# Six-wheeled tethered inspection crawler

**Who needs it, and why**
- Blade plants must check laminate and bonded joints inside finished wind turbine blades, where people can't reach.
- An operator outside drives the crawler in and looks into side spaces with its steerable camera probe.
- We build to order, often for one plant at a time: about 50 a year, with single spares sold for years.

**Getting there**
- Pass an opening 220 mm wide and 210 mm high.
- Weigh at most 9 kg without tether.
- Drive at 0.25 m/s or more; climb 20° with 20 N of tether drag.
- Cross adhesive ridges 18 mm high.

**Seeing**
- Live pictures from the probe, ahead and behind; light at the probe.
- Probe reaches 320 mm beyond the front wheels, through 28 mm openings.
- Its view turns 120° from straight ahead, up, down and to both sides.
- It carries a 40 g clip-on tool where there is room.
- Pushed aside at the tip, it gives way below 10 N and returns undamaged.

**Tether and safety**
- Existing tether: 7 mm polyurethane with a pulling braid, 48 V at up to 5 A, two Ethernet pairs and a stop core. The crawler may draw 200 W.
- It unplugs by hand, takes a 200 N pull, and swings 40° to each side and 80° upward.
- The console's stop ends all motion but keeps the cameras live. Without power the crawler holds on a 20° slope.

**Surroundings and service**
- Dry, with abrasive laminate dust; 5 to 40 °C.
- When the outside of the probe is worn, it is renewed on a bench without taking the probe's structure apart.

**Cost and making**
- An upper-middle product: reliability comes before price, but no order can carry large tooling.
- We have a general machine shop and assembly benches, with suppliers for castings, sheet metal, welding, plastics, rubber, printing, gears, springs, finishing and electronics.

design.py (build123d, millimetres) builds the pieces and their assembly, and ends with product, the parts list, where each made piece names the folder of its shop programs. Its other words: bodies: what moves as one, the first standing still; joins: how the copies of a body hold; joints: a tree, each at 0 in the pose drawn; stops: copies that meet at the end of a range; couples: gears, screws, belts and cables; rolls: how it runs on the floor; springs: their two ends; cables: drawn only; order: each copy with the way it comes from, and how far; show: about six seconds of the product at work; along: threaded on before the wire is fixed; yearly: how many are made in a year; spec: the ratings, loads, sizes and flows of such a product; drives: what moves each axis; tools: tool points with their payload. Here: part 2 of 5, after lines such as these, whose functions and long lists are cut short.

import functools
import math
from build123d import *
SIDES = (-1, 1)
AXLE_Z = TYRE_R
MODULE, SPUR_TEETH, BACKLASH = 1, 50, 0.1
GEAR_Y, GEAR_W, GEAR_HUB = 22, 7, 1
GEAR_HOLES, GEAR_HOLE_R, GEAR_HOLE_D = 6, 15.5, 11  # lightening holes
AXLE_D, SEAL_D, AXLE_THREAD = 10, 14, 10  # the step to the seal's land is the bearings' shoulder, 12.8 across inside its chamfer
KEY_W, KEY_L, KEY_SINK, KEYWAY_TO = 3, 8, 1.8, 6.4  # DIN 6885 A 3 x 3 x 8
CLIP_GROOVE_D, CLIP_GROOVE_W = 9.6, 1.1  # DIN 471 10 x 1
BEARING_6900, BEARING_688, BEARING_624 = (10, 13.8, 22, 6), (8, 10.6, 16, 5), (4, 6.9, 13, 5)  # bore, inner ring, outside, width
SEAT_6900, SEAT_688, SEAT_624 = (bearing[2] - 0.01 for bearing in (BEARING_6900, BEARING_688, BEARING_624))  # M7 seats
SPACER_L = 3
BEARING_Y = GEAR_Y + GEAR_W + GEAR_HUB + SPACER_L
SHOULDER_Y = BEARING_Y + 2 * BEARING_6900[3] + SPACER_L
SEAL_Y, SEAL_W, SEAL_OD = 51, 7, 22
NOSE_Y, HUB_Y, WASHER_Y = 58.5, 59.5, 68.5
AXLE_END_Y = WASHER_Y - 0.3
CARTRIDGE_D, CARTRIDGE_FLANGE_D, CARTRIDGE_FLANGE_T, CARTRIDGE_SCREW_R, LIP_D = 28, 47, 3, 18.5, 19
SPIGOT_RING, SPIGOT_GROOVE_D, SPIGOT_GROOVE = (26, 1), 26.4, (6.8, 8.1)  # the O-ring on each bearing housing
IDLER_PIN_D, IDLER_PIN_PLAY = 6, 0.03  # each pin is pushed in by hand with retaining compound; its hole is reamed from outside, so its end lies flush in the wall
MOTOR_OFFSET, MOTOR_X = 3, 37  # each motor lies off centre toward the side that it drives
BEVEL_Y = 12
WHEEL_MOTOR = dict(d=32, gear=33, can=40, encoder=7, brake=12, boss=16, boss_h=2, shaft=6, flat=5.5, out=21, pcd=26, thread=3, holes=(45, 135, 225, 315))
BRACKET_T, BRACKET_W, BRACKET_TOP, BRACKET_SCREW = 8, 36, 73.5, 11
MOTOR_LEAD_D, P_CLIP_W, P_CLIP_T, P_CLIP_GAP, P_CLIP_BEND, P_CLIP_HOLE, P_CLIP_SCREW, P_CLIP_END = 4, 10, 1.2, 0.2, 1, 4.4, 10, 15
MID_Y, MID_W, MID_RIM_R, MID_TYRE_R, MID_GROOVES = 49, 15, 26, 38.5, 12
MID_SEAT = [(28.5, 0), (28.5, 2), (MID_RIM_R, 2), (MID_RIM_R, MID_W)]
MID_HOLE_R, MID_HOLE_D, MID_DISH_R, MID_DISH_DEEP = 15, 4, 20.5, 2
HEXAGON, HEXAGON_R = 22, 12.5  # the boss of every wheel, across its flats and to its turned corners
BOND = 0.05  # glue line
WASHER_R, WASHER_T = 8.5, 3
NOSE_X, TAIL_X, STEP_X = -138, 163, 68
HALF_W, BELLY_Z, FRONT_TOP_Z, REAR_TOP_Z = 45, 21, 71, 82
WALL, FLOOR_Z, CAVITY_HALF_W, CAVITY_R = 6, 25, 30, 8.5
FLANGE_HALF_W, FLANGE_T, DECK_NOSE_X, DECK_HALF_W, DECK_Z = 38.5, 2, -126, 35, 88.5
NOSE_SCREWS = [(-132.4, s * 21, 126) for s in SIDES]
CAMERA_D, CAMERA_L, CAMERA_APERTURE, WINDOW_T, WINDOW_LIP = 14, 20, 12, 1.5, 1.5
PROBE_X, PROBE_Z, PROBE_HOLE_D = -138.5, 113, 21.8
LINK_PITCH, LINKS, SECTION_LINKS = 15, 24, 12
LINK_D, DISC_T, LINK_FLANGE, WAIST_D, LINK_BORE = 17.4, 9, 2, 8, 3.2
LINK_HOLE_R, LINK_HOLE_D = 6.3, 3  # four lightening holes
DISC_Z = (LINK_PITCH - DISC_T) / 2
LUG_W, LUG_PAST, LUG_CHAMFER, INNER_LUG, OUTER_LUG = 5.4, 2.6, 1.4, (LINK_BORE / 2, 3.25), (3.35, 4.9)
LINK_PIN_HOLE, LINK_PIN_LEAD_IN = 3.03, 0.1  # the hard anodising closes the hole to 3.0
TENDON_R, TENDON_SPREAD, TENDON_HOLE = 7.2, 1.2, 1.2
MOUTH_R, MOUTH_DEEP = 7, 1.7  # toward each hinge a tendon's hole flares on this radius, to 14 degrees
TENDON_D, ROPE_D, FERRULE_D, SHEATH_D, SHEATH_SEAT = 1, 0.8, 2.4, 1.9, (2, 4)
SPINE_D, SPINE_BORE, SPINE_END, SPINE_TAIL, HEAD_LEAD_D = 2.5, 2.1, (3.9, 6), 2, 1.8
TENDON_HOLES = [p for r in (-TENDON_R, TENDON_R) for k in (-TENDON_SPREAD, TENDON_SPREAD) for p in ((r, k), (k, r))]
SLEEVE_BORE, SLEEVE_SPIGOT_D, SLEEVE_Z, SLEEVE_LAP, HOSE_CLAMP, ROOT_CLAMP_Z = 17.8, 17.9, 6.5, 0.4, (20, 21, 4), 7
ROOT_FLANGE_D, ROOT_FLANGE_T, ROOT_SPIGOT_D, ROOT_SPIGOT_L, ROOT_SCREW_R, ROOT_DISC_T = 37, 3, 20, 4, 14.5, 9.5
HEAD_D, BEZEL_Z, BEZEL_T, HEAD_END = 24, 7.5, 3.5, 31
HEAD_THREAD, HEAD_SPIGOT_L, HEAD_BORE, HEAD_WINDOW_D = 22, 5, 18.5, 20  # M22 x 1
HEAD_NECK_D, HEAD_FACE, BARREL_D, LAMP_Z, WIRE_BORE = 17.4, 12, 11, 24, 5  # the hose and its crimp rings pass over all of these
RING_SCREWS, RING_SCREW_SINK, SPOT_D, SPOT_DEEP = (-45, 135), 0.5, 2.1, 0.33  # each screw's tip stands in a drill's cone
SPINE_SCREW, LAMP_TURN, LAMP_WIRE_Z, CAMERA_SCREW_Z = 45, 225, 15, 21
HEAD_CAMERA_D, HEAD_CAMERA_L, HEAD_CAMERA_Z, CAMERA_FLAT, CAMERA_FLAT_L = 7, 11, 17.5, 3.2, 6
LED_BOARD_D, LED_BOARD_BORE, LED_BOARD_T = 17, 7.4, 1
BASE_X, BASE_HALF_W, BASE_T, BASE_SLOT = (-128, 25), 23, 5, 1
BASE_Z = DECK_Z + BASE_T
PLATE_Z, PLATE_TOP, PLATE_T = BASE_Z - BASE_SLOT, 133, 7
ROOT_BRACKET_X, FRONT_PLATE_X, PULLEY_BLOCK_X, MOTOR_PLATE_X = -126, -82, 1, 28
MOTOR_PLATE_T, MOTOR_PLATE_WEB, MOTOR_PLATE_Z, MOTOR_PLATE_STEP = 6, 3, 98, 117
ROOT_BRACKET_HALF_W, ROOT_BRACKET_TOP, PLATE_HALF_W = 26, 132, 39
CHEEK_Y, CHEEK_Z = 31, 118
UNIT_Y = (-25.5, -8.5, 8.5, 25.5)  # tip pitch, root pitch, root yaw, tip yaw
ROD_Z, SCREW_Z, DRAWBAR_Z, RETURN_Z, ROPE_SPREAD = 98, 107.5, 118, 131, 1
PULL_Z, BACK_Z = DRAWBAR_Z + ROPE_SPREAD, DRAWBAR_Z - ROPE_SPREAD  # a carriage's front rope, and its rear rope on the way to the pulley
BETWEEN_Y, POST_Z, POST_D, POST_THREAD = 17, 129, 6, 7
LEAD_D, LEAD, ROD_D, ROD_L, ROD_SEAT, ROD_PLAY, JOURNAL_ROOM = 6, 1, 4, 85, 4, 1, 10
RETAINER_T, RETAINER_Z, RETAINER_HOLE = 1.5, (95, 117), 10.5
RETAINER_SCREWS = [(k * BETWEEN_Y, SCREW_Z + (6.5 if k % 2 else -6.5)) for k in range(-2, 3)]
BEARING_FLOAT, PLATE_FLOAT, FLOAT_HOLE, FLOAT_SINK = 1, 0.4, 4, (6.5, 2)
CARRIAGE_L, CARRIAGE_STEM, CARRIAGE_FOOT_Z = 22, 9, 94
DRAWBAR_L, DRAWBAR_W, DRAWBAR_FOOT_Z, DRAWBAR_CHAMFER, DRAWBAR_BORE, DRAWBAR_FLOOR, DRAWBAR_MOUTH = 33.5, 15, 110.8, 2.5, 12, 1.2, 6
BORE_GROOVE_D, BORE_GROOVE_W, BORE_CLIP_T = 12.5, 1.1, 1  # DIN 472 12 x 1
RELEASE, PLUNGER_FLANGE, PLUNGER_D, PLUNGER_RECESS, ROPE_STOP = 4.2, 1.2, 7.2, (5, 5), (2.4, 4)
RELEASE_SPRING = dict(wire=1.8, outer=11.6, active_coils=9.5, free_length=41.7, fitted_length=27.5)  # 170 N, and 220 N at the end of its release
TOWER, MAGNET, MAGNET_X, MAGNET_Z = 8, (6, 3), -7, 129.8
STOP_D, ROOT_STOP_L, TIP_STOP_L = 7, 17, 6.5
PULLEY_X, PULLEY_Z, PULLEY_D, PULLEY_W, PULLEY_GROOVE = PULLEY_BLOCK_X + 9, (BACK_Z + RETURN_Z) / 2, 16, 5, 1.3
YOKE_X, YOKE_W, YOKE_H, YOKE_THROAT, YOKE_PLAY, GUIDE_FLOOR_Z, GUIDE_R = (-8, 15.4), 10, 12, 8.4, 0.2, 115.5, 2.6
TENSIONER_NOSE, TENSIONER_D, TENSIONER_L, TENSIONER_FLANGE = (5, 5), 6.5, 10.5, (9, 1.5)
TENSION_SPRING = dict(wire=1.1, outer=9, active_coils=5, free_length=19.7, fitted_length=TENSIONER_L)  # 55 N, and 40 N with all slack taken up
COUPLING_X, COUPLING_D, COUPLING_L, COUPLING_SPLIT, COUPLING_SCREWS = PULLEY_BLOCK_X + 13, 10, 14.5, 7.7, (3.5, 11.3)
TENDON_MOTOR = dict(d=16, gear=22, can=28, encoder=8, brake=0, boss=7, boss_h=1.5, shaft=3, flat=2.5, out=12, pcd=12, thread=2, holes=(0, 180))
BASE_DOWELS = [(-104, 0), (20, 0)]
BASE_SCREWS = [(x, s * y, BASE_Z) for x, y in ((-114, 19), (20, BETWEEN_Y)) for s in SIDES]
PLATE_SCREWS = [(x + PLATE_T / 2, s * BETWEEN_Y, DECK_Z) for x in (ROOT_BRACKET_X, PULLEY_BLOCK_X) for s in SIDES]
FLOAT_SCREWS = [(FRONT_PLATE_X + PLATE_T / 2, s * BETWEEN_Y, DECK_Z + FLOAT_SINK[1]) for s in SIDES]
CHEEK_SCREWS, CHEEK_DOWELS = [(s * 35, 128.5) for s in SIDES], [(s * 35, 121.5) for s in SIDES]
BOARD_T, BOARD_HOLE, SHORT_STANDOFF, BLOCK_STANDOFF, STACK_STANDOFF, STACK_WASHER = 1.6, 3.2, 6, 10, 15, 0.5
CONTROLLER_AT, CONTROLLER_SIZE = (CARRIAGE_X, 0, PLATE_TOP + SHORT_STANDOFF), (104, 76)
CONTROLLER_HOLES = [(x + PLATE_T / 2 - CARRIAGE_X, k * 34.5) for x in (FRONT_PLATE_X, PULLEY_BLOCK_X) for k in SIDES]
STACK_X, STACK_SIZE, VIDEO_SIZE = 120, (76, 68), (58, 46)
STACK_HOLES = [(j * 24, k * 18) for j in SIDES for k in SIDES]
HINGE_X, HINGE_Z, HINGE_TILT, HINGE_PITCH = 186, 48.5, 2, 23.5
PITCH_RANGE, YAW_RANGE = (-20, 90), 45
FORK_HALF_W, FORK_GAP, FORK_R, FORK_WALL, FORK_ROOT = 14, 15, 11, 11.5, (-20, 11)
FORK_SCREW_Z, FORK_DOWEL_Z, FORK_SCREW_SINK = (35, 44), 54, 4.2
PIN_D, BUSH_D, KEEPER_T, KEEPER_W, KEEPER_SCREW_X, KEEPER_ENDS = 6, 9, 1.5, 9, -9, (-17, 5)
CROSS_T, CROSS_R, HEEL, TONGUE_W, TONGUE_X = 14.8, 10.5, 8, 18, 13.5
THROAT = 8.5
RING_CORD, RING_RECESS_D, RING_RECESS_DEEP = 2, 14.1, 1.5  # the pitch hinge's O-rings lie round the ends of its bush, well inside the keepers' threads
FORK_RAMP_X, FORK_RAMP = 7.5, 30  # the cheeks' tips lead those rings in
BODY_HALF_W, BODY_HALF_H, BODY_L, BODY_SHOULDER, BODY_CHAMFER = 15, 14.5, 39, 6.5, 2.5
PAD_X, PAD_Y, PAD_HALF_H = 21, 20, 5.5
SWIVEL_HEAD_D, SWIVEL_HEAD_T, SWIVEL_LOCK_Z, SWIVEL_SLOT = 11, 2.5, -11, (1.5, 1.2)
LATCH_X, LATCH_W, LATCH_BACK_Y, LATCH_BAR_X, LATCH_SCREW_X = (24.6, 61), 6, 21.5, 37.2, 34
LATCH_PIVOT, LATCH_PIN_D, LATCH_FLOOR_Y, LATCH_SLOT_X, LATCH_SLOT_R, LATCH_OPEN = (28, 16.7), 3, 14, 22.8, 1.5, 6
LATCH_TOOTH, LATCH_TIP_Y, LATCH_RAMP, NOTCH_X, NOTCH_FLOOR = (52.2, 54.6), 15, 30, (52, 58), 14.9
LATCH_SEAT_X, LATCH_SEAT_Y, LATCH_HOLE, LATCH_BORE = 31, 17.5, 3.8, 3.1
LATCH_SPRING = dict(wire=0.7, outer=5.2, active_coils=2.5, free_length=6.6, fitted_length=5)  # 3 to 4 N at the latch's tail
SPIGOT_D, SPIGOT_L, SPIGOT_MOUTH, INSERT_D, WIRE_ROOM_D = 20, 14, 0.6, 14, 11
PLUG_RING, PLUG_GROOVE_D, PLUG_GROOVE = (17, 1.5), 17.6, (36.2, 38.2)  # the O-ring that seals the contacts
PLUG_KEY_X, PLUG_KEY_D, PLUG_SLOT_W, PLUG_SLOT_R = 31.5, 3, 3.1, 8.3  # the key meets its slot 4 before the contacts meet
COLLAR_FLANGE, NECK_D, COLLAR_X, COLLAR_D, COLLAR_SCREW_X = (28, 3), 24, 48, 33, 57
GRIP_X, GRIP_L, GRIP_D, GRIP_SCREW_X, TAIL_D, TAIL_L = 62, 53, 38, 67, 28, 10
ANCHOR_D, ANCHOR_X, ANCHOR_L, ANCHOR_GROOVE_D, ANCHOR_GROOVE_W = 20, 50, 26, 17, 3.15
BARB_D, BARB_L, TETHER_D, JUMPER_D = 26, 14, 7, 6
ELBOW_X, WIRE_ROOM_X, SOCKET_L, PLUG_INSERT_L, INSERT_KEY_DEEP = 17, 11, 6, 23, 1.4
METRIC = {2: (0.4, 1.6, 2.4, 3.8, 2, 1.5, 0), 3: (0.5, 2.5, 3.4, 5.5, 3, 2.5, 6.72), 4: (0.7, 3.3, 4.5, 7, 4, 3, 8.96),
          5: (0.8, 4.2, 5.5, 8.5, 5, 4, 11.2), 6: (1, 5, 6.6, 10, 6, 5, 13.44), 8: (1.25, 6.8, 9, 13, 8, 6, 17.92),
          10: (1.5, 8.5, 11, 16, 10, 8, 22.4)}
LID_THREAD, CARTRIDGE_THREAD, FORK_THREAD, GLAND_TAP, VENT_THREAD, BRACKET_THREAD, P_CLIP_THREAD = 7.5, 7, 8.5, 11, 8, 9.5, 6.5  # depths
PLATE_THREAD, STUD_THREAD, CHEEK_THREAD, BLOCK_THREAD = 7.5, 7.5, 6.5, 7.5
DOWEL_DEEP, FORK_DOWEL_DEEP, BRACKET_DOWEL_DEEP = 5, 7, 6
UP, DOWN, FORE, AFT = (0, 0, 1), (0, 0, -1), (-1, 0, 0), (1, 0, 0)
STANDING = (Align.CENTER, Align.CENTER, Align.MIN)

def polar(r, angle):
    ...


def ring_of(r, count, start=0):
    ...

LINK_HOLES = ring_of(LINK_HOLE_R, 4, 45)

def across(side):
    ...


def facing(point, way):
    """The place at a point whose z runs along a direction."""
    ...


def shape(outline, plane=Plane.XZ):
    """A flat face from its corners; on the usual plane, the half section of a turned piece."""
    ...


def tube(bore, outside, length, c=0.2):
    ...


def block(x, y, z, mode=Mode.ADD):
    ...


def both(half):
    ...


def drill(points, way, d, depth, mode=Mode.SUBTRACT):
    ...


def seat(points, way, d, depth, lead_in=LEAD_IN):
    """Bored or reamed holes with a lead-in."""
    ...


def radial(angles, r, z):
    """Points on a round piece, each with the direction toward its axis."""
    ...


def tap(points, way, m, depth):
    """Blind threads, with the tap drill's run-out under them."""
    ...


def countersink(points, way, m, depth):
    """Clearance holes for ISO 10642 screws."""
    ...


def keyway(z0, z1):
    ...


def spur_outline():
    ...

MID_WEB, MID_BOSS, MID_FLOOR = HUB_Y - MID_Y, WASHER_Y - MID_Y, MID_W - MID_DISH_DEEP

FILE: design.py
MIDDLE_RIM = [(AXLE_D / 2, MID_WEB, 0.3), (22, MID_WEB, 2), (22, 0, 0.4), (*MID_SEAT[0], 0.3), *MID_SEAT[1:3], (*MID_SEAT[3], 0.6), (MID_DISH_R + MID_DISH_DEEP, MID_W),
              (MID_DISH_R, MID_FLOOR), (HEXAGON_R, MID_FLOOR), (HEXAGON_R, MID_BOSS, 1.2), (AXLE_D / 2, MID_BOSS, 0.3)]


def make_middle_rim():
    with BuildPart() as rim:
        revolve(shape(MIDDLE_RIM), Axis.Z)
        with BuildSketch(Plane.XY.offset(MID_FLOOR)):
            Circle(MID_HOLE_R)
            RegularPolygon(HEXAGON / 2, 6, major_radius=False, mode=Mode.SUBTRACT)
        extrude(amount=MID_BOSS, mode=Mode.SUBTRACT)
        drill([(x, y, MID_WEB) for x, y in ring_of(MID_HOLE_R, 2)], UP, MID_HOLE_D, 3)
        keyway(MID_WEB, MID_BOSS)
    return rim.part


WHEEL_WASHER = [(METRIC[4][2] / 2, 0), (WASHER_R, 0, 0.3), (WASHER_R, WASHER_T, 0.8), (METRIC[4][2] / 2, WASHER_T, (METRIC[4][6] - METRIC[4][2]) / 2)]


def turned(outline):
    with BuildPart() as piece:
        revolve(shape(outline), Axis.Z)
    return piece.part


def make_wheel_washer():
    return turned(WHEEL_WASHER)


# ======== Axles and gears


def axle_outline(gear_y):
    """z is measured from the face of the innermost gear, where the circlip sits."""
    r, land, hub, end = AXLE_D / 2, SHOULDER_Y - gear_y, HUB_Y - gear_y, AXLE_END_Y - gear_y
    groove = [(r, -CLIP_GROOVE_W), (CLIP_GROOVE_D / 2, -CLIP_GROOVE_W), (CLIP_GROOVE_D / 2, 0), (r, 0)]
    return [(0, -2.2), (r, -2.2, 0.4), *groove, (r, land), (SEAL_D / 2, land, 0.6), (SEAL_D / 2, hub, 0.3), (r - 0.01, hub), (r - 0.01, end, 0.4), (0, end)]


def key_seats(gear_y):
    """The middles of an axle's keys."""
    return [y - gear_y for y in ([BEVEL_Y + 4.5] if gear_y == BEVEL_Y else []) + [GEAR_Y + KEY_L / 2, HUB_Y + KEY_L / 2 + 0.1]]


def axle(gear_y):
    with BuildPart() as shaft:
        revolve(shape(axle_outline(gear_y)), Axis.Z)
        with BuildSketch(Plane.YZ.offset(AXLE_D / 2 - KEY_SINK)):
            with Locations(*[(0, z) for z in key_seats(gear_y)]):
                SlotOverall(KEY_L, KEY_W, rotation=90)
        extrude(amount=KEY_W, mode=Mode.SUBTRACT)
        tap([(0, 0, AXLE_END_Y - gear_y)], DOWN, 4, AXLE_THREAD)
    return shaft.part


def make_outer_axle():
    return axle(GEAR_Y)


def make_middle_axle():
    return axle(BEVEL_Y)


CARTRIDGE_SPIGOT, CARTRIDGE_L = HALF_W - BEARING_Y, NOSE_Y - BEARING_Y
SPIGOT_R = CARTRIDGE_D / 2 - 0.02
RING_SEAT = [(SPIGOT_R, SPIGOT_GROOVE[0]), *((SPIGOT_GROOVE_D / 2, z) for z in SPIGOT_GROOVE), (SPIGOT_R, SPIGOT_GROOVE[1])]
BEARING_HOUSING = [(SEAT_6900 / 2, 0, 0.4), (SPIGOT_R, 0, 0.6), *RING_SEAT, (SPIGOT_R, CARTRIDGE_SPIGOT), (CARTRIDGE_FLANGE_D / 2, CARTRIDGE_SPIGOT),
                   (CARTRIDGE_FLANGE_D / 2, CARTRIDGE_SPIGOT + CARTRIDGE_FLANGE_T),
                   (CARTRIDGE_D / 2, CARTRIDGE_SPIGOT + CARTRIDGE_FLANGE_T), (CARTRIDGE_D / 2, CARTRIDGE_L, 0.5),
                   (SEAL_OD / 2, CARTRIDGE_L, 0.4), (SEAL_OD / 2, SEAL_Y - BEARING_Y), (LIP_D / 2, SEAL_Y - BEARING_Y),
                   (LIP_D / 2, SHOULDER_Y - BEARING_Y), (SEAT_6900 / 2, SHOULDER_Y - BEARING_Y)]


def make_bearing_housing():
    with BuildPart() as housing:
        revolve(shape(BEARING_HOUSING), Axis.Z)
        block(both(30), both(CARTRIDGE_D / 2 + 0.5), (0, CARTRIDGE_L), Mode.INTERSECT)
        countersink([(x, y, CARTRIDGE_SPIGOT + CARTRIDGE_FLANGE_T) for x, y in ring_of(CARTRIDGE_SCREW_R, 2)], DOWN, 3, CARTRIDGE_FLANGE_T)
    return housing.part


AXLE_SPACER = tube(AXLE_D + 0.1, BEARING_6900[1] - 0.3, SPACER_L)
IDLER_SPACER = tube(BEARING_688[0] + 0.1, BEARING_688[1] - 0.1, SPACER_L)
IDLER_SEAT, IDLER_END, IDLER_PIN_R = CAVITY_HALF_W - GEAR_Y - 0.3, HALF_W - GEAR_Y, (IDLER_PIN_D - IDLER_PIN_PLAY) / 2  # its head sets the bearing and the spacer against the wall
IDLER_PIN = [(0, -1.5), (5.2, -1.5, 0.3), (5.2, 0), (BEARING_688[0] / 2, 0), (BEARING_688[0] / 2, IDLER_SEAT, 0.4), (IDLER_PIN_R, IDLER_SEAT),
             (IDLER_PIN_R, IDLER_END, 0.4), (0, IDLER_END)]


def make_axle_spacer():
    return turned(AXLE_SPACER)


def make_idler_spacer():
    return turned(IDLER_SPACER)


def make_idler_pin():
    return turned(IDLER_PIN)


GEAR_R = MODULE * (SPUR_TEETH / 2 + 1)
AXLE_GEAR = [(AXLE_D / 2, 0, 0.3), (GEAR_R, 0), (GEAR_R, GEAR_W), (9, GEAR_W), (9, GEAR_W + GEAR_HUB), (AXLE_D / 2, GEAR_W + GEAR_HUB, 0.3)]
IDLER_GEAR = [(SEAT_688 / 2, 0, 0.3), (GEAR_R, 0), (GEAR_R, GEAR_W), (7, GEAR_W), (7, BEARING_688[3]), (SEAT_688 / 2, BEARING_688[3])]


def spur_gear(blank, keyed):
    with BuildPart() as gear:
        extrude(spur_outline(), GEAR_W + GEAR_HUB, dir=UP)
        revolve(shape([(r + 1, *rest) if r == GEAR_R else (r, *rest) for r, *rest in blank]), Axis.Z, mode=Mode.INTERSECT)
        drill([(x, y, 0) for x, y in ring_of(GEAR_HOLE_R, GEAR_HOLES, 30)], UP, GEAR_HOLE_D, GEAR_W)
        if keyed:
            keyway(0, GEAR_W + GEAR_HUB)
    return gear.part


def make_axle_gear():
    return spur_gear(AXLE_GEAR, keyed=True)


def make_idler_gear():
    return spur_gear(IDLER_GEAR, keyed=False)


BRACKET_FOOT, BRACKET_HEAD = FLOOR_Z - AXLE_Z, BRACKET_TOP - AXLE_Z
MOTOR_SCREWS = [polar(WHEEL_MOTOR["pcd"] / 2, a) for a in WHEEL_MOTOR["holes"]]
P_CLIP_AT = (BRACKET_T / 2, MOTOR_OFFSET - P_CLIP_SCREW, BRACKET_HEAD)  # its clip holds the front motor's lead on the centre plane, clear of the gears


def make_motor_bracket():
    """The motor lies along x, against the face at x = 0."""
    with BuildPart() as bracket:
        block((0, BRACKET_T), both(BRACKET_W / 2), (BRACKET_FOOT, BRACKET_HEAD))
        seat([(0, 0, 0)], AFT, WHEEL_MOTOR["boss"], BRACKET_T)
        drill([(0, y, z) for y, z in MOTOR_SCREWS], AFT, METRIC[3][2], BRACKET_T)
        drill([(BRACKET_T, y, z) for y, z in MOTOR_SCREWS], FORE, 6, 3)
        tap([(BRACKET_T / 2, s * BRACKET_SCREW, BRACKET_FOOT) for s in SIDES], UP, 4, BRACKET_THREAD)
        seat([(BRACKET_T / 2, 0, BRACKET_FOOT)], UP, 3, BRACKET_DOWEL_DEEP)
        tap([P_CLIP_AT], DOWN, 4, P_CLIP_THREAD)
    return bracket.part


# ======== Probe


def lug(foot, tip, plane):
    """A lug's side, whose chamfers clear the next link at any angle."""
    return shape([(-LUG_W / 2, foot), (LUG_W / 2, foot), (LUG_W / 2, tip, LUG_CHAMFER), (-LUG_W / 2, tip, LUG_CHAMFER)], plane)


def rear_lugs():
    """They turn on the pins, in grease."""
    for s in SIDES:
        extrude(lug(DISC_Z, -LUG_PAST, Plane.YZ.offset(s * INNER_LUG[0])), INNER_LUG[1] - INNER_LUG[0], dir=(s, 0, 0))
        seat([(s * INNER_LUG[1], 0, 0)], (-s, 0, 0), LINK_PIN_HOLE, INNER_LUG[1], LINK_PIN_LEAD_IN)


def front_lugs():
    """The pins' knurls are pressed into them."""
    for s in SIDES:
        extrude(lug(LINK_FACE, LINK_PITCH + LUG_PAST, Plane.XZ.offset(-s * OUTER_LUG[0])), OUTER_LUG[1] - OUTER_LUG[0], dir=across(s))
        seat([(0, s * OUTER_LUG[1], LINK_PITCH)], across(-s), LINK_PIN_HOLE, OUTER_LUG[1], LINK_PIN_LEAD_IN)


def mouth_r(depth):
    """The radius of a tendon's hole at a depth under the face toward a hinge."""
    return TENDON_HOLE / 2 + MOUTH_R - math.sqrt(MOUTH_R**2 - (MOUTH_DEEP - depth) ** 2)


def tendon_way(length):
    """A tendon's hole, from its flared mouth at z = 0."""
    with BuildPart() as way:
        with BuildSketch(Plane.XZ):
            with BuildLine():
                flare = ThreePointArc(*[(mouth_r(z), z) for z in (0, MOUTH_DEEP / 2, MOUTH_DEEP)])
                Polyline(flare @ 1, (TENDON_HOLE / 2, length), (0, length), (0, 0), flare @ 0)
            make_face()
        revolve(axis=Axis.Z)
    return way.part


def tendon_holes(face, way, length):
    hole = tendon_way(length)
    with Locations(*[facing((x, y, face), way) for x, y in TENDON_HOLES]):
        add(hole, mode=Mode.SUBTRACT)


LINK_FACE, WAIST = DISC_Z + DISC_T, (DISC_Z + LINK_FLANGE, DISC_Z + DISC_T - LINK_FLANGE)
SPOOL = [(LINK_BORE / 2, DISC_Z), (LINK_D / 2, DISC_Z), (LINK_D / 2, WAIST[0]), *((WAIST_D / 2, z) for z in WAIST),
         (LINK_D / 2, WAIST[1]), (LINK_D / 2, LINK_FACE), (LINK_BORE / 2, LINK_FACE)]


def make_probe_link():
    with BuildPart() as link:
        revolve(shape(SPOOL), Axis.Z)
        tendon_holes(DISC_Z, UP, LINK_FLANGE)
        tendon_holes(LINK_FACE, DOWN, LINK_FLANGE)
        drill([(x, y, DISC_Z) for x, y in LINK_HOLES], UP, LINK_HOLE_D, DISC_T)
        rear_lugs()
        front_lugs()
    return link.part


ROOT_BACK = LINK_FACE - ROOT_DISC_T
PROBE_ROOT = [(LINK_BORE / 2, ROOT_BACK), (8.5, ROOT_BACK), (8.5, ROOT_BACK - ROOT_SPIGOT_L),
              (ROOT_SPIGOT_D / 2 - 0.02, ROOT_BACK - ROOT_SPIGOT_L, 0.4), (ROOT_SPIGOT_D / 2 - 0.02, ROOT_BACK),
              (ROOT_FLANGE_D / 2, ROOT_BACK), (ROOT_FLANGE_D / 2, ROOT_BACK + ROOT_FLANGE_T, 0.3), (SLEEVE_SPIGOT_D / 2, ROOT_BACK + ROOT_FLANGE_T),
              (SLEEVE_SPIGOT_D / 2, LINK_FACE), (LINK_BORE / 2, LINK_FACE)]


def make_probe_root():
    with BuildPart() as root:
        revolve(shape(PROBE_ROOT), Axis.Z)
        tendon_holes(LINK_FACE, DOWN, ROOT_DISC_T)
        drill([(x, y, ROOT_BACK) for x, y in TENDON_HOLES], UP, *SHEATH_SEAT)
        front_lugs()
        countersink([(x, y, ROOT_BACK + ROOT_FLANGE_T) for x, y in ring_of(ROOT_SCREW_R, 4, 45)], DOWN, 3, ROOT_FLANGE_T)
    return root.part


SHELL_Z, RING_SCREW_Z, SPINE_SEAT_Z = BEZEL_Z + BEZEL_T, BEZEL_Z + BEZEL_T / 2, HEAD_FACE - SPINE_END[1]
WINDOW_Z = HEAD_END - 0.5 - WINDOW_T
HEAD_BASE = [(LINK_BORE / 2, DISC_Z), (SLEEVE_SPIGOT_D / 2, DISC_Z), (SLEEVE_SPIGOT_D / 2, BEZEL_Z), (HEAD_NECK_D / 2, BEZEL_Z), (HEAD_NECK_D / 2, HEAD_FACE, 0.3),
             (BARREL_D / 2, HEAD_FACE), (BARREL_D / 2, LAMP_Z), (HEAD_CAMERA_D / 2 + 0.05, LAMP_Z, 0.3), (HEAD_CAMERA_D / 2 + 0.05, HEAD_CAMERA_Z),
             (WIRE_BORE / 2, HEAD_CAMERA_Z), (WIRE_BORE / 2, HEAD_FACE), (SPINE_END[0] / 2 + 0.05, HEAD_FACE), (SPINE_END[0] / 2 + 0.05, SPINE_SEAT_Z), (LINK_BORE / 2, SPINE_SEAT_Z)]
RELIEF_R, RELIEF_END, RING_END = HEAD_THREAD / 2 - 0.7, SHELL_Z + 1.5, SHELL_Z + HEAD_SPIGOT_L
HEAD_RING = [(HEAD_NECK_D / 2 + 0.03, BEZEL_Z), (HEAD_D / 2, BEZEL_Z, 0.6), (HEAD_D / 2, SHELL_Z), (RELIEF_R, SHELL_Z), (RELIEF_R, RELIEF_END),
             (HEAD_THREAD / 2, RELIEF_END), (HEAD_THREAD / 2, RING_END, 0.5), (HEAD_NECK_D / 2 + 0.03, RING_END, 0.3)]
SHELL_THREAD, SHELL_MINOR_R, SHELL_RUN_OUT = HEAD_SPIGOT_L + 1.5, HEAD_THREAD / 2 - 0.5, HEAD_SPIGOT_L + 3.5
HEAD_SHELL = [(HEAD_THREAD / 2, 0), (HEAD_D / 2, 0), (HEAD_D / 2, HEAD_END - SHELL_Z, 0.8), (HEAD_WINDOW_D / 2 + BOND, HEAD_END - SHELL_Z),
              (HEAD_WINDOW_D / 2 + BOND, WINDOW_Z - SHELL_Z), (HEAD_BORE / 2, WINDOW_Z - SHELL_Z),
              (HEAD_BORE / 2, SHELL_RUN_OUT), (SHELL_MINOR_R, SHELL_RUN_OUT), (SHELL_MINOR_R, SHELL_THREAD), (HEAD_THREAD / 2, SHELL_THREAD)]
LAMP_WIRE_R, LAMP_WIRE_D, CORE_OFFSET = 6.2, 3.5, 1.05
HEAD_THREADS = [(*radial([SPINE_SCREW], HEAD_NECK_D / 2, RING_SCREW_Z)[0], (HEAD_NECK_D - SPINE_END[0]) / 2),  # M2, each with its mouth, way and length
                (*radial([0], BARREL_D / 2, CAMERA_SCREW_Z)[0], (BARREL_D - HEAD_CAMERA_D) / 2)]


def make_head_base():
    """The last link. The camera stands on a shoulder in its barrel, and a set screw on the camera's flat squares its view with the hinges."""
    with BuildPart() as base:
        revolve(shape(HEAD_BASE), Axis.Z)
        tendon_holes(DISC_Z, UP, HEAD_FACE - DISC_Z)
        rear_lugs()
        for mouth, way, length in HEAD_THREADS:
            drill([mouth], way, 2, length + 0.5)
        for mouth, way in radial(RING_SCREWS, HEAD_NECK_D / 2, RING_SCREW_Z):
            drill([mouth], way, SPOT_D, SPOT_DEEP)
            with Locations(facing(mouth, way) * Pos(0, 0, SPOT_DEEP)):
                Cone(SPOT_D / 2, 0, 0.3 * SPOT_D, align=STANDING, mode=Mode.SUBTRACT)
        for mouth, way in radial([LAMP_TURN], BARREL_D / 2, LAMP_WIRE_Z):
            drill([mouth], way, LAMP_WIRE_D, BARREL_D / 2)
    return base.part


def make_head_ring():
    """Carries the shell. With its two set screws out it slides off, and the hose can be drawn over the head's base."""
    with BuildPart() as ring:
        revolve(shape(HEAD_RING), Axis.Z)
        for mouth, way in radial(RING_SCREWS, HEAD_D / 2, RING_SCREW_Z):
            drill([mouth], way, 2, HEAD_D / 4)
    return ring.part


def make_head_shell():
    return turned(HEAD_SHELL)


# ======== Tendon drive

ROD_BORE, FLOAT_BORE = ROD_D + 0.02, BEARING_624[2] + 0.02
RODS, POSTS = [(y, ROD_Z) for y in UNIT_Y], [(s * BETWEEN_Y, POST_Z) for s in SIDES]
SHEATH_HOLES = [(y, z) for y in UNIT_Y for z in (PULL_Z, RETURN_Z)]
MOTOR_FACE_X = MOTOR_PLATE_X + MOTOR_PLATE_T
TENDON_MOTOR_SCREWS = [(y, SCREW_Z + k * TENDON_MOTOR["pcd"] / 2) for y in UNIT_Y for k in SIDES]
ROOT_SCREWS = [(y, PROBE_Z + z) for y, z in ring_of(ROOT_SCREW_R, 4, 45)]


SLOTS = [(x - play, x + PLATE_T + play) for x, play in ((ROOT_BRACKET_X, 0.03), (FRONT_PLATE_X, PLATE_FLOAT), (PULLEY_BLOCK_X, 0.03))]


def make_drive_base():
    """The front plate finds its own place in a wide slot, and its screws are tightened last."""
    with BuildPart() as base:
        block(BASE_X, both(BASE_HALF_W), (DECK_Z, BASE_Z))
        for slot in SLOTS:
            block(slot, both(BASE_HALF_W), (PLATE_Z, BASE_Z), Mode.SUBTRACT)
        countersink(PLATE_SCREWS, UP, 3, BASE_T)
        drill(FLOAT_SCREWS, DOWN, *FLOAT_SINK)
        drill(FLOAT_SCREWS, UP, FLOAT_HOLE, BASE_T)
        drill(BASE_SCREWS, DOWN, METRIC[3][2], BASE_T)
        seat([(x, y, DECK_Z) for x, y in BASE_DOWELS], UP, 4.03, BASE_T)
    return base.part


def upright(half_w, top):
    """A plate that stands in a slot of the base, from x = 0, on two screws."""
    block((0, PLATE_T), both(half_w), (PLATE_Z, top))
    tap([(PLATE_T / 2, s * BETWEEN_Y, PLATE_Z) for s in SIDES], UP, 3, PLATE_THREAD)


def cage_holes():
    """For the posts' screws and the controller's standoffs."""
    drill([(0, y, z) for y, z in POSTS], AFT, METRIC[3][2], PLATE_T)
    tap([(PLATE_T / 2, y, PLATE_TOP) for _, y in CONTROLLER_HOLES[:2]], DOWN, 3, STUD_THREAD)


def make_root_bracket():
    with BuildPart() as bracket:
        upright(ROOT_BRACKET_HALF_W, ROOT_BRACKET_TOP)
        seat([(0, 0, PROBE_Z)], AFT, ROOT_SPIGOT_D, PLATE_T)
        drill([(0, y, z) for y, z in ROOT_SCREWS], AFT, 3, PLATE_T)
        drill([(0, y, z) for _, y, z in NOSE_SCREWS], AFT, 3, PLATE_T)
    return bracket.part

def make_front_plate():
    """Its bearings take each lead screw's thrust both ways, between their seats' shoulders and the retainer."""
    with BuildPart() as plate:
        upright(PLATE_HALF_W - 1, PLATE_TOP)
        cage_holes()
        seat([(0, y, SCREW_Z) for y in UNIT_Y], AFT, SEAT_624, BEARING_624[3])
        drill([(0, y, SCREW_Z) for y in UNIT_Y], AFT, JOURNAL_ROOM, PLATE_T)
        seat([(PLATE_T, y, z) for y, z in RODS], FORE, ROD_BORE, PLATE_T)
        drill([(0, y, z) for y, z in RETAINER_SCREWS], AFT, 3, PLATE_T)
        drill([(0, y, z) for y, z in SHEATH_HOLES], AFT, TENDON_HOLE, PLATE_T)
        drill([(0, y, z) for y, z in SHEATH_HOLES], AFT, *SHEATH_SEAT)
    return plate.part


RETAINER_HOLES = [*(((y, SCREW_Z), RETAINER_HOLE) for y in UNIT_Y), *((at, METRIC[3][2]) for at in RETAINER_SCREWS)]


def make_bearing_retainer():
    """Holds the front bearings' outer rings, and closes the guide rods' holes."""
    with BuildPart() as strip:
        with BuildSketch():
            with Locations((0, sum(RETAINER_Z) / 2)):
                RectangleRounded(2 * (PLATE_HALF_W - 1), RETAINER_Z[1] - RETAINER_Z[0], 2)
            for at, d in RETAINER_HOLES:
                with Locations(at):
                    Circle(d / 2, mode=Mode.SUBTRACT)
        extrude(amount=RETAINER_T)
    return strip.part


CHEEK_END, GUIDE_W = MOTOR_PLATE_X - PULLEY_BLOCK_X, YOKE_W + YOKE_PLAY


def make_pulley_block():
    """The lead screws' rear bearings float in its bores; its four slots guide the pulleys' yokes."""
    with BuildPart() as wall:
        upright(PLATE_HALF_W, PLATE_TOP)
        for s in SIDES:
            block((PLATE_T, CHEEK_END), (s * CHEEK_Y, s * PLATE_HALF_W), (CHEEK_Z, PLATE_TOP))
        cage_holes()
        seat([(0, y, SCREW_Z) for y in UNIT_Y], AFT, FLOAT_BORE, PLATE_T)
        seat([(0, y, z) for y, z in RODS], AFT, ROD_BORE, ROD_SEAT)
        with BuildSketch(Plane.YZ):
            with Locations(*[(y, PLATE_TOP) for y in UNIT_Y]):
                RectangleRounded(GUIDE_W, 2 * (PLATE_TOP - GUIDE_FLOOR_Z), GUIDE_R)
        extrude(amount=PLATE_T, mode=Mode.SUBTRACT)
        tap([(CHEEK_END, y, z) for y, z in CHEEK_SCREWS], FORE, 3, CHEEK_THREAD)
        seat([(CHEEK_END, y, z) for y, z in CHEEK_DOWELS], FORE, 3, DOWEL_DEEP)
    return wall.part


def make_motor_plate():
    """Thin where the motors sit, and thick where it bears the tensioners."""
    with BuildPart() as plate:
        block((0, MOTOR_PLATE_T), both(PLATE_HALF_W), (MOTOR_PLATE_Z, PLATE_TOP))
        block((0, MOTOR_PLATE_T - MOTOR_PLATE_WEB), both(PLATE_HALF_W), (MOTOR_PLATE_Z, MOTOR_PLATE_STEP), Mode.SUBTRACT)
        for z, d in ((SCREW_Z, TENDON_MOTOR["boss"]), (PULLEY_Z, TENSIONER_NOSE[0])):
            seat([(MOTOR_PLATE_T, y, z) for y in UNIT_Y], FORE, d, MOTOR_PLATE_T)
        for points, d in ((TENDON_MOTOR_SCREWS, METRIC[2][2]), (CHEEK_SCREWS, METRIC[3][2]), (CHEEK_DOWELS, 3.03)):
            drill([(0, y, z) for y, z in points], AFT, d, MOTOR_PLATE_T)
        drill([(MOTOR_PLATE_T, y, z) for y, z in CHEEK_SCREWS], FORE, 6, METRIC[3][4])
    return plate.part


SPAN = PULLEY_BLOCK_X - FRONT_PLATE_X - PLATE_T
CAGE_POST = [(0, 0), (POST_D / 2, 0, 0.3), (POST_D / 2, SPAN, 0.3), (0, SPAN)]


def make_cage_post():
    """Two of these alone set the distance between the front plate and the pulley block."""
    with BuildPart() as post:
        revolve(shape(CAGE_POST), Axis.Z)
        tap([(0, 0, 0)], UP, 3, POST_THREAD)
        tap([(0, 0, SPAN)], DOWN, 3, POST_THREAD)
    return post.part


JOURNAL_R, JOURNAL_L, LEAD_FLAT, LEAD_FLAT_L = BEARING_624[0] / 2, BEARING_624[3], 1.5, 7
SHOULDER_X = FRONT_PLATE_X + JOURNAL_L
LEAD_L, LEAD_END = PULLEY_BLOCK_X + BEARING_FLOAT - SHOULDER_X, COUPLING_X + COUPLING_SPLIT - 0.2 - SHOULDER_X
NUT_END, NUT_RELIEF, NUT_RELIEF_D, LEAD_RELIEF, LEAD_RELIEF_D = -8.5, (-5.4, -4.3), 2.3, (2, 6), 4.7
LEAD_SCREW = [(0, NUT_END), (1.5, NUT_END, 0.3), (1.5, NUT_RELIEF[0]), *((NUT_RELIEF_D / 2, z) for z in NUT_RELIEF), (JOURNAL_R - 0.005, NUT_RELIEF[1], 0.2), (JOURNAL_R - 0.005, 0),
              (LEAD_D / 2, 0), (LEAD_D / 2, LEAD_RELIEF[0]), *((LEAD_RELIEF_D / 2, z) for z in LEAD_RELIEF), (LEAD_D / 2, LEAD_RELIEF[1]), (LEAD_D / 2, LEAD_L - 2.15),
              (LEAD_RELIEF_D / 2, LEAD_L - 1.5), (LEAD_RELIEF_D / 2, LEAD_L), (JOURNAL_R, LEAD_L), (JOURNAL_R, LEAD_END, 0.3), (0, LEAD_END)]


def make_lead_screw():
    """M6 x 1. An M3 nut clamps the front bearing's inner ring against its collar."""
    with BuildPart() as screw:
        revolve(shape(LEAD_SCREW), Axis.Z)
        block((LEAD_FLAT, LEAD_D), both(LEAD_D), (LEAD_END - LEAD_FLAT_L, LEAD_END), Mode.SUBTRACT)
    return screw.part


COUPLING = [(JOURNAL_R + 0.01, 0, 0.3), (COUPLING_D / 2, 0, 0.3), (COUPLING_D / 2, COUPLING_L, 0.3), (TENDON_MOTOR["shaft"] / 2 + 0.01, COUPLING_L, 0.3),
            (TENDON_MOTOR["shaft"] / 2 + 0.01, COUPLING_SPLIT), (JOURNAL_R + 0.01, COUPLING_SPLIT)]


def make_coupling():
    with BuildPart() as coupling:
        revolve(shape(COUPLING), Axis.Z)
        drill([(0, 0, z) for z in COUPLING_SCREWS], AFT, 3, COUPLING_D)
    return coupling.part


DRAWBAR_AXIS, DRAWBAR_FOOT, TOWER_TOP = DRAWBAR_Z - SCREW_Z, DRAWBAR_FOOT_Z - SCREW_Z, MAGNET_Z - SCREW_Z
DRAWBAR_TOP = DRAWBAR_AXIS + DRAWBAR_W / 2
FLOOR_X = DRAWBAR_FLOOR - DRAWBAR_L / 2
BORE_CLIP_X = FLOOR_X + RELEASE_SPRING["fitted_length"] + 2 * PLUNGER_FLANGE
BORE_GROOVE_X = BORE_CLIP_X + BORE_CLIP_T - BORE_GROOVE_W


def make_carriage():
    """The nut of a lead screw, which lies along x. The barrel on its top holds a spring between two plungers, on a floor in front and a circlip behind; its tower carries the home magnet."""
    with BuildPart() as nut:
        half = DRAWBAR_W / 2
        barrel = [(-half, DRAWBAR_FOOT), (half, DRAWBAR_FOOT), (half, DRAWBAR_TOP, DRAWBAR_CHAMFER), (-half, DRAWBAR_TOP, DRAWBAR_CHAMFER)]
        extrude(shape(barrel, Plane.YZ), DRAWBAR_L / 2, both=True)
        block(both(CARRIAGE_L / 2), both(CARRIAGE_STEM / 2), (CARRIAGE_FOOT_Z - SCREW_Z, DRAWBAR_FOOT))
        drill([(MAGNET_X, 0, DRAWBAR_TOP)], UP, TOWER, TOWER_TOP - DRAWBAR_TOP, Mode.ADD)
        drill([(MAGNET_X, 0, TOWER_TOP)], DOWN, MAGNET[0] + 0.1, MAGNET[1])
        seat([(DRAWBAR_L / 2, 0, DRAWBAR_AXIS)], FORE, DRAWBAR_BORE, DRAWBAR_L - DRAWBAR_FLOOR)
        drill([(FLOOR_X, 0, DRAWBAR_AXIS)], FORE, DRAWBAR_MOUTH, DRAWBAR_FLOOR)
        drill([(BORE_GROOVE_X, 0, DRAWBAR_AXIS)], AFT, BORE_GROOVE_D, BORE_GROOVE_W)
        drill([(-CARRIAGE_L / 2, 0, 0)], AFT, LEAD_D, CARRIAGE_L)
        seat([(CARRIAGE_L / 2, 0, ROD_Z - SCREW_Z)], FORE, ROD_D + 0.03, CARRIAGE_L)
    return nut.part


PLUNGER_L, PLUNGER_R = PLUNGER_FLANGE + (RELEASE_SPRING["fitted_length"] - RELEASE) / 2, DRAWBAR_BORE / 2 - 0.05
PLUNGER = [(PLUNGER_RECESS[0] / 2, 0), (PLUNGER_R, 0, 0.15), (PLUNGER_R, PLUNGER_FLANGE), (PLUNGER_D / 2, PLUNGER_FLANGE), (PLUNGER_D / 2, PLUNGER_L, 0.5),
           (0, PLUNGER_L), (0, PLUNGER_RECESS[1]), (PLUNGER_RECESS[0] / 2, PLUNGER_RECESS[1])]
PLUNGER_HOLES = [(x, 0, PLUNGER_L) for x in both(ROPE_SPREAD)]


def make_plunger():
    """Both ropes of an axis pass through it; the swaged stop of the one that comes through the spring stands in its recess."""
    with BuildPart() as plunger:
        revolve(shape(PLUNGER), Axis.Z)
        seat(PLUNGER_HOLES, DOWN, TENDON_HOLE, PLUNGER_L)
    return plunger.part


ROOT_STOP, TIP_STOP = (tube(ROD_D - 0.03, STOP_D, length, 0.3) for length in (ROOT_STOP_L, TIP_STOP_L))


def make_root_stop():
    """Pressed on a guide rod, it ends the travel of a carriage."""
    return turned(ROOT_STOP)


def make_tip_stop():
    return turned(TIP_STOP)


TENSIONER_BORE, TENSIONER_END = 3.2, TENSIONER_L + TENSIONER_FLANGE[1]
TENSIONER = [(TENSIONER_BORE / 2, -TENSIONER_NOSE[1]), (TENSIONER_NOSE[0] / 2 - 0.025, -TENSIONER_NOSE[1], 0.3), (TENSIONER_NOSE[0] / 2 - 0.025, 0),
             (TENSIONER_D / 2, 0), (TENSIONER_D / 2, TENSIONER_L), (TENSIONER_FLANGE[0] / 2, TENSIONER_L),
             (TENSIONER_FLANGE[0] / 2, TENSIONER_END, 0.3), (TENSIONER_BORE / 2, TENSIONER_END)]


def make_tensioner():
    """Slides in the motor plate, and draws a pulley's yoke by a screw. A spring under its flange takes up slack; under load its shoulder stands on the plate."""
    return turned(TENSIONER)


def coil(spring):
    return turned([p[:2] for p in tube(spring["outer"] - 2 * spring["wire"], spring["outer"], spring["fitted_length"])])


def make_tension_spring():
    return coil(TENSION_SPRING)


def make_release_spring():
    return coil(RELEASE_SPRING)


PULLEY_R = (RETURN_Z - BACK_Z - TENDON_D) / 2
PULLEY_RIM = [(PULLEY_D / 2, -PULLEY_W / 2), (PULLEY_D / 2, -PULLEY_GROOVE / 2), (PULLEY_R, -PULLEY_GROOVE / 2)]
PULLEY = [(ROD_D / 2 + 0.05, -PULLEY_W / 2), *PULLEY_RIM, *((r, -z) for r, z in PULLEY_RIM[::-1]), (ROD_D / 2 + 0.05, PULLEY_W / 2)]


def make_pulley():
    return turned(PULLEY)


def make_pulley_yoke():
    with BuildPart() as yoke:
        block(YOKE_X, both(YOKE_W / 2), both(YOKE_H / 2))
        block((YOKE_X[0], YOKE_THROAT), both((PULLEY_W + YOKE_PLAY) / 2), both(YOKE_H / 2), Mode.SUBTRACT)
        seat([(0, -YOKE_W / 2, 0)], across(1), ROD_D, YOKE_W)
        drill([(YOKE_THROAT, 0, 0)], AFT, 3, YOKE_X[1])
    return yoke.part


def circuit_board(size, holes):
    with BuildPart() as board:
        with BuildSketch():
            Rectangle(*size)
            with Locations(*holes):
                Circle(BOARD_HOLE / 2, mode=Mode.SUBTRACT)
        extrude(amount=BOARD_T)
    return board.part


def make_wheel_driver():
    return circuit_board(STACK_SIZE, STACK_HOLES)


def make_controller():
    return circuit_board(CONTROLLER_SIZE, CONTROLLER_HOLES)


def make_power_board():
    return circuit_board(STACK_SIZE, STACK_HOLES)


def make_lamp_board():
    with BuildPart() as board:
        with BuildSketch():
            Circle(LED_BOARD_D / 2)
            Circle(LED_BOARD_BORE / 2, mode=Mode.SUBTRACT)
        extrude(amount=LED_BOARD_T)
    return board.part


# ======== Tether hinge and plug

FORK_BACK = TAIL_X - HINGE_X
KEEPER_Y = FORK_HALF_W - KEEPER_T
RAMP_Y = FORK_GAP / 2 + (FORK_R - FORK_RAMP_X) * math.tan(math.radians(FORK_RAMP))


def keeper_outline(play=0):
    with BuildSketch() as flat:
        with Locations((sum(KEEPER_ENDS) / 2, 0)):
            SlotOverall(KEEPER_ENDS[1] - KEEPER_ENDS[0] + 2 * play, KEEPER_W + 2 * play)
    return flat.sketch


def make_tether_fork():
    with BuildPart() as fork:
        with BuildSketch(Plane.XZ):
            with BuildLine():
                nose = CenterArc((0, 0), FORK_R, -70, 160)
                Polyline(nose @ 1, (FORK_BACK, FORK_ROOT[1]), (FORK_BACK, FORK_ROOT[0]), nose @ 0)
            make_face()
        extrude(amount=FORK_HALF_W, both=True)
        block((-FORK_WALL, FORK_R), both(FORK_GAP / 2), both(30), Mode.SUBTRACT)
        mouth = [(FORK_RAMP_X, FORK_GAP / 2), (FORK_R, RAMP_Y), (FORK_R, -RAMP_Y), (FORK_RAMP_X, -FORK_GAP / 2)]
        extrude(shape(mouth, Plane.XY), FORK_R, both=True, mode=Mode.SUBTRACT)
        seat([(0, -KEEPER_Y, 0)], across(1), PIN_D, 2 * FORK_HALF_W)
        for s in SIDES:
            extrude(Plane.XZ.offset(-s * KEEPER_Y) * keeper_outline(0.2), KEEPER_T, dir=across(s), mode=Mode.SUBTRACT)
        drill([(KEEPER_SCREW_X, -FORK_HALF_W, 0)], across(1), 3, 2 * FORK_HALF_W)
        screws = [(-FORK_WALL, 0, z - HINGE_Z) for z in FORK_SCREW_Z]
        drill(screws, FORE, 7.5, FORK_SCREW_SINK)
        drill(screws, FORE, METRIC[4][2], FORK_WALL)
        seat([(FORK_BACK, 0, FORK_DOWEL_Z - HINGE_Z)], AFT, 4.03, DOWEL_DEEP)
    return fork.part


def make_keeper():
    with BuildPart() as keeper:
        extrude(keeper_outline(), KEEPER_T)
        drill([(KEEPER_SCREW_X, 0, 0)], UP, METRIC[3][2], KEEPER_T)
    return keeper.part


def make_cross_link():
    """Two heels meet the fork's wall at the ends of the pitch range; two flats meet the plug body at the ends of the yaw range."""
    lower_heel = Vector(-FORK_WALL, -HEEL).rotate(Axis.Z, -PITCH_RANGE[0])
    flat = THROAT / math.cos(math.radians(YAW_RANGE))
    with BuildPart() as link:
        with BuildSketch(Plane.XZ):
            with BuildLine():
                back = CenterArc((0, 0), CROSS_R, 100, 100)
                Polyline(back @ 1, lower_heel, (0, -CROSS_R), (HEEL, -CROSS_T / 2), (2 * HINGE_PITCH, -CROSS_T / 2),
                         (2 * HINGE_PITCH, CROSS_T / 2), (HEEL + 4, CROSS_T / 2), (HEEL, FORK_WALL), back @ 0)
            make_face()
        extrude(amount=TONGUE_W, both=True)
        with BuildSketch():
            with BuildLine():
                half = [(HINGE_PITCH + flat - 7, 7), (HINGE_PITCH + flat - TONGUE_W / 2, TONGUE_W / 2),
                        (TONGUE_X + 2, TONGUE_W / 2), (TONGUE_X - 2, CROSS_T / 2), (-2 * CROSS_R, CROSS_T / 2)]
                sides = Polyline(*half, *[(x, -y) for x, y in half[::-1]])
                ThreePointArc(sides @ 0, (HINGE_PITCH + THROAT - 1, 0), sides @ 1)
            make_face()
        extrude(amount=2 * CROSS_R, both=True, mode=Mode.INTERSECT)
        for s in SIDES:
            drill([(0, s * CROSS_T / 2, 0)], across(-s), RING_RECESS_D, RING_RECESS_DEEP)
        seat([(0, RING_RECESS_DEEP - CROSS_T / 2, 0)], across(1), BUSH_D, CROSS_T)
        seat([(HINGE_PITCH, 0, CROSS_T / 2)], DOWN, BUSH_D, CROSS_T)
    return link.part


HINGE_BUSH = tube(PIN_D + 0.1, BUSH_D + 0.04, CROSS_T, 0.3)  # its bore closes by 0.03 when it is pressed in
SWIVEL_L = 2 * BODY_HALF_H - SWIVEL_HEAD_T
SWIVEL_PIN = [(0, -SWIVEL_L), (PIN_D / 2 - 0.01, -SWIVEL_L, 0.4), (PIN_D / 2 - 0.01, 0), (SWIVEL_HEAD_D / 2 - 0.1, 0),
              (SWIVEL_HEAD_D / 2 - 0.1, SWIVEL_HEAD_T, 0.3), (0, SWIVEL_HEAD_T)]


def make_hinge_bush():
    return turned(HINGE_BUSH)


def make_swivel_pin():
    with BuildPart() as pin:
        revolve(shape(SWIVEL_PIN), Axis.Z)
        block(both(SWIVEL_SLOT[0] / 2), both(SWIVEL_HEAD_D), (SWIVEL_HEAD_T - SWIVEL_SLOT[1], SWIVEL_HEAD_T), Mode.SUBTRACT)
    return pin.part


FLARE = BODY_SHOULDER + BODY_HALF_W - TONGUE_W / 2
SOCKET_X = BODY_L - SPIGOT_L - SOCKET_L
SOCKET_SCREW_X, LATCH_SLOT_W = SOCKET_X + SOCKET_L / 2, LATCH_W + 0.2


def make_plug_body():
    with BuildPart() as body:
        with BuildSketch() as plan:
            with BuildLine():
                CenterArc((0, 0), TONGUE_W / 2, 90, 180)
                half = [(0, TONGUE_W / 2), (BODY_SHOULDER, TONGUE_W / 2), (FLARE, BODY_HALF_W), (BODY_L, BODY_HALF_W)]
                Polyline(*half, *[(x, -y) for x, y in half[::-1]])
            make_face()
            fillet(plan.vertices().filter_by_position(Axis.X, BODY_SHOULDER, BODY_SHOULDER), 3.5)
        extrude(amount=BODY_HALF_H, both=True)
        corners = [(j * BODY_HALF_W, k * BODY_HALF_H, BODY_CHAMFER) for j, k in ((-1, -1), (1, -1), (1, 1), (-1, 1))]
        extrude(shape(corners, Plane.YZ), BODY_L, both=True, mode=Mode.INTERSECT)
        block((PAD_X, BODY_L), (-PAD_Y, 0), both(PAD_HALF_H))
        block((-TONGUE_W, THROAT), both(BODY_HALF_W), both(FORK_GAP / 2), Mode.SUBTRACT)
        drill([(0, 0, BODY_HALF_H)], DOWN, PIN_D, 2 * BODY_HALF_H)
        drill([(0, 0, BODY_HALF_H)], DOWN, SWIVEL_HEAD_D, SWIVEL_HEAD_T)
        drill([(0, 0, SWIVEL_LOCK_Z)], across(-1), 3, TONGUE_W)
        for d, x in ((SPIGOT_D, BODY_L - SPIGOT_L), (INSERT_D, SOCKET_X), (WIRE_ROOM_D, WIRE_ROOM_X)):
            drill([(BODY_L, 0, 0)], FORE, d, BODY_L - x)
        with Locations(facing((BODY_L, 0, 0), FORE)):
            Cone(SPIGOT_D / 2 + SPIGOT_MOUTH, SPIGOT_D / 2, SPIGOT_MOUTH, align=STANDING, mode=Mode.SUBTRACT)
        drill([(SOCKET_SCREW_X, 0, 0)], DOWN, 3, BODY_HALF_H)
        with BuildSketch(Plane.XZ.offset(LATCH_FLOOR_Y)):
            with Locations((BODY_L, 0)):
                RectangleRounded(2 * (BODY_L - LATCH_SLOT_X), LATCH_SLOT_W, LATCH_SLOT_R)
        extrude(amount=PAD_Y, mode=Mode.SUBTRACT)
        drill([(LATCH_PIVOT[0], -LATCH_PIVOT[1], PAD_HALF_H)], DOWN, LATCH_PIN_D, 2 * PAD_HALF_H)
        drill([(LATCH_SCREW_X, 0, 0)], across(-1), 3, PAD_Y)
        seat([(PLUG_KEY_X, 0, -BODY_HALF_H)], UP, PLUG_KEY_D - 0.02, BODY_HALF_H)
        drill([(ELBOW_X, 0, 0)], across(1), 8, BODY_HALF_W)
    return body.part


LATCH_HUB = LATCH_PIVOT[1] - LATCH_FLOOR_Y
LATCH_HEEL_Y = LATCH_FLOOR_Y + (LATCH_PIVOT[0] - LATCH_X[0]) * math.tan(math.radians(LATCH_OPEN))
LATCH_TAIL_Y = LATCH_TIP_Y + (LATCH_X[1] - LATCH_TOOTH[1]) * math.tan(math.radians(LATCH_RAMP))
LATCH = [(x, -y) for x, y in [
    (LATCH_X[0], LATCH_HEEL_Y), (LATCH_PIVOT[0], LATCH_FLOOR_Y), (BODY_L - 0.5, LATCH_FLOOR_Y), (BODY_L + LATCH_HUB, LATCH_PIVOT[1]),
    (LATCH_TOOTH[0], LATCH_PIVOT[1]), *((x, LATCH_TIP_Y) for x in LATCH_TOOTH), (LATCH_X[1], LATCH_TAIL_Y), (LATCH_X[1], LATCH_BACK_Y),
    (LATCH_BAR_X, LATCH_BACK_Y), (LATCH_BAR_X, LATCH_SEAT_Y), (LATCH_SEAT_X, LATCH_SEAT_Y), (LATCH_SEAT_X, PAD_Y), (LATCH_X[0], PAD_Y)]]


def make_latch():
    """A sprung hook. The plug lifts it by its ramp and it drops into the collar's notch; a finger under its tail frees it, until its heel meets the slot's floor.
    The pull passes 1 mm from its pivot, so it can't prise it open; three times the tether's 200 N stress it to 170 MPa."""
    with BuildPart() as latch:
        extrude(shape(LATCH, Plane.XY), LATCH_W / 2, both=True)
        seat([(LATCH_PIVOT[0], -LATCH_PIVOT[1], LATCH_W / 2)], DOWN, LATCH_BORE, LATCH_W)
        drill([(LATCH_SCREW_X, -LATCH_FLOOR_Y, 0)], across(-1), LATCH_HOLE, PAD_Y)
    return latch.part


def make_latch_spring():
    return coil(LATCH_SPRING)


COLLAR_END, PLUG_SPIGOT_R, ANCHOR_R = GRIP_X + TAIL_L, SPIGOT_D / 2 - 0.03, ANCHOR_D / 2 - 0.03
PLUG_RING_SEAT = [(PLUG_SPIGOT_R, PLUG_GROOVE[0]), *((PLUG_GROOVE_D / 2, z) for z in PLUG_GROOVE), (PLUG_SPIGOT_R, PLUG_GROOVE[1])]
PLUG_COLLAR = [(INSERT_D / 2, BODY_L - SPIGOT_L + 0.2), (PLUG_SPIGOT_R, BODY_L - SPIGOT_L + 0.2, 0.6), *PLUG_RING_SEAT, (PLUG_SPIGOT_R, BODY_L),
               (COLLAR_FLANGE[0] / 2, BODY_L), (COLLAR_FLANGE[0] / 2, BODY_L + COLLAR_FLANGE[1]),
               (NECK_D / 2, BODY_L + COLLAR_FLANGE[1]), (NECK_D / 2, COLLAR_X), (COLLAR_D / 2, COLLAR_X), (COLLAR_D / 2, GRIP_X),
               (TAIL_D / 2 - 0.03, GRIP_X), (TAIL_D / 2 - 0.03, COLLAR_END, 0.6),
               (ANCHOR_D / 2, COLLAR_END, 0.4), (ANCHOR_D / 2, ANCHOR_X), (INSERT_D / 2, ANCHOR_X)]
COLLAR_SCREWS, GRIP_SCREWS = [60 * k for k in range(-2, 3)], [85 + 120 * k for k in range(3)]  # the latch's notch takes the sixth place
NECK_SCREW_X = (BODY_L + COLLAR_FLANGE[1] + COLLAR_X) / 2
ANCHOR_GROOVE = [COLLAR_SCREW_X - ANCHOR_X + z for z in both(ANCHOR_GROOVE_W / 2)]
BRAID_ANCHOR = [(6.5, 0), (ANCHOR_R, 0, 0.5), (ANCHOR_R, ANCHOR_GROOVE[0]), *((ANCHOR_GROOVE_D / 2, z) for z in ANCHOR_GROOVE), (ANCHOR_R, ANCHOR_GROOVE[1]),
                (ANCHOR_R, ANCHOR_L, 0.5), (TETHER_D / 2 + 0.25, ANCHOR_L), (TETHER_D / 2 + 0.25, ANCHOR_L - 6)]
PLUG_SLEEVE = [(TAIL_D / 2, 0, 0.4), (GRIP_D / 2, 0, 0.8), (GRIP_D / 2, GRIP_L, 1.2), (BARB_D / 2, GRIP_L),
               (BARB_D / 2, GRIP_L + BARB_L, 1), (5, GRIP_L + BARB_L), (5, GRIP_L - 4), (TAIL_D / 2, GRIP_L - 4)]


def make_plug_collar():
    with BuildPart() as collar:
        revolve(shape(PLUG_COLLAR), Axis.Z)
        for point, way in radial(COLLAR_SCREWS, COLLAR_D / 2, COLLAR_SCREW_X) + radial(GRIP_SCREWS, TAIL_D / 2, GRIP_SCREW_X) + radial([90], NECK_D / 2, NECK_SCREW_X):
            drill([point], way, 3, 8)
        with BuildSketch(Plane.XZ.offset(PLUG_SLOT_R)):
            SlotCenterPoint((0, BODY_L - SPIGOT_L), (0, PLUG_KEY_X), PLUG_SLOT_W)
        extrude(amount=SPIGOT_D, mode=Mode.SUBTRACT)
        block((-COLLAR_D, -NOTCH_FLOOR), both(COLLAR_D), NOTCH_X, Mode.SUBTRACT)
    return collar.part


def make_braid_anchor():
    """The tether's braid is spread and potted in its cone; the collar's screws stand in its groove and take the pull in shear"""
    return turned(BRAID_ANCHOR)
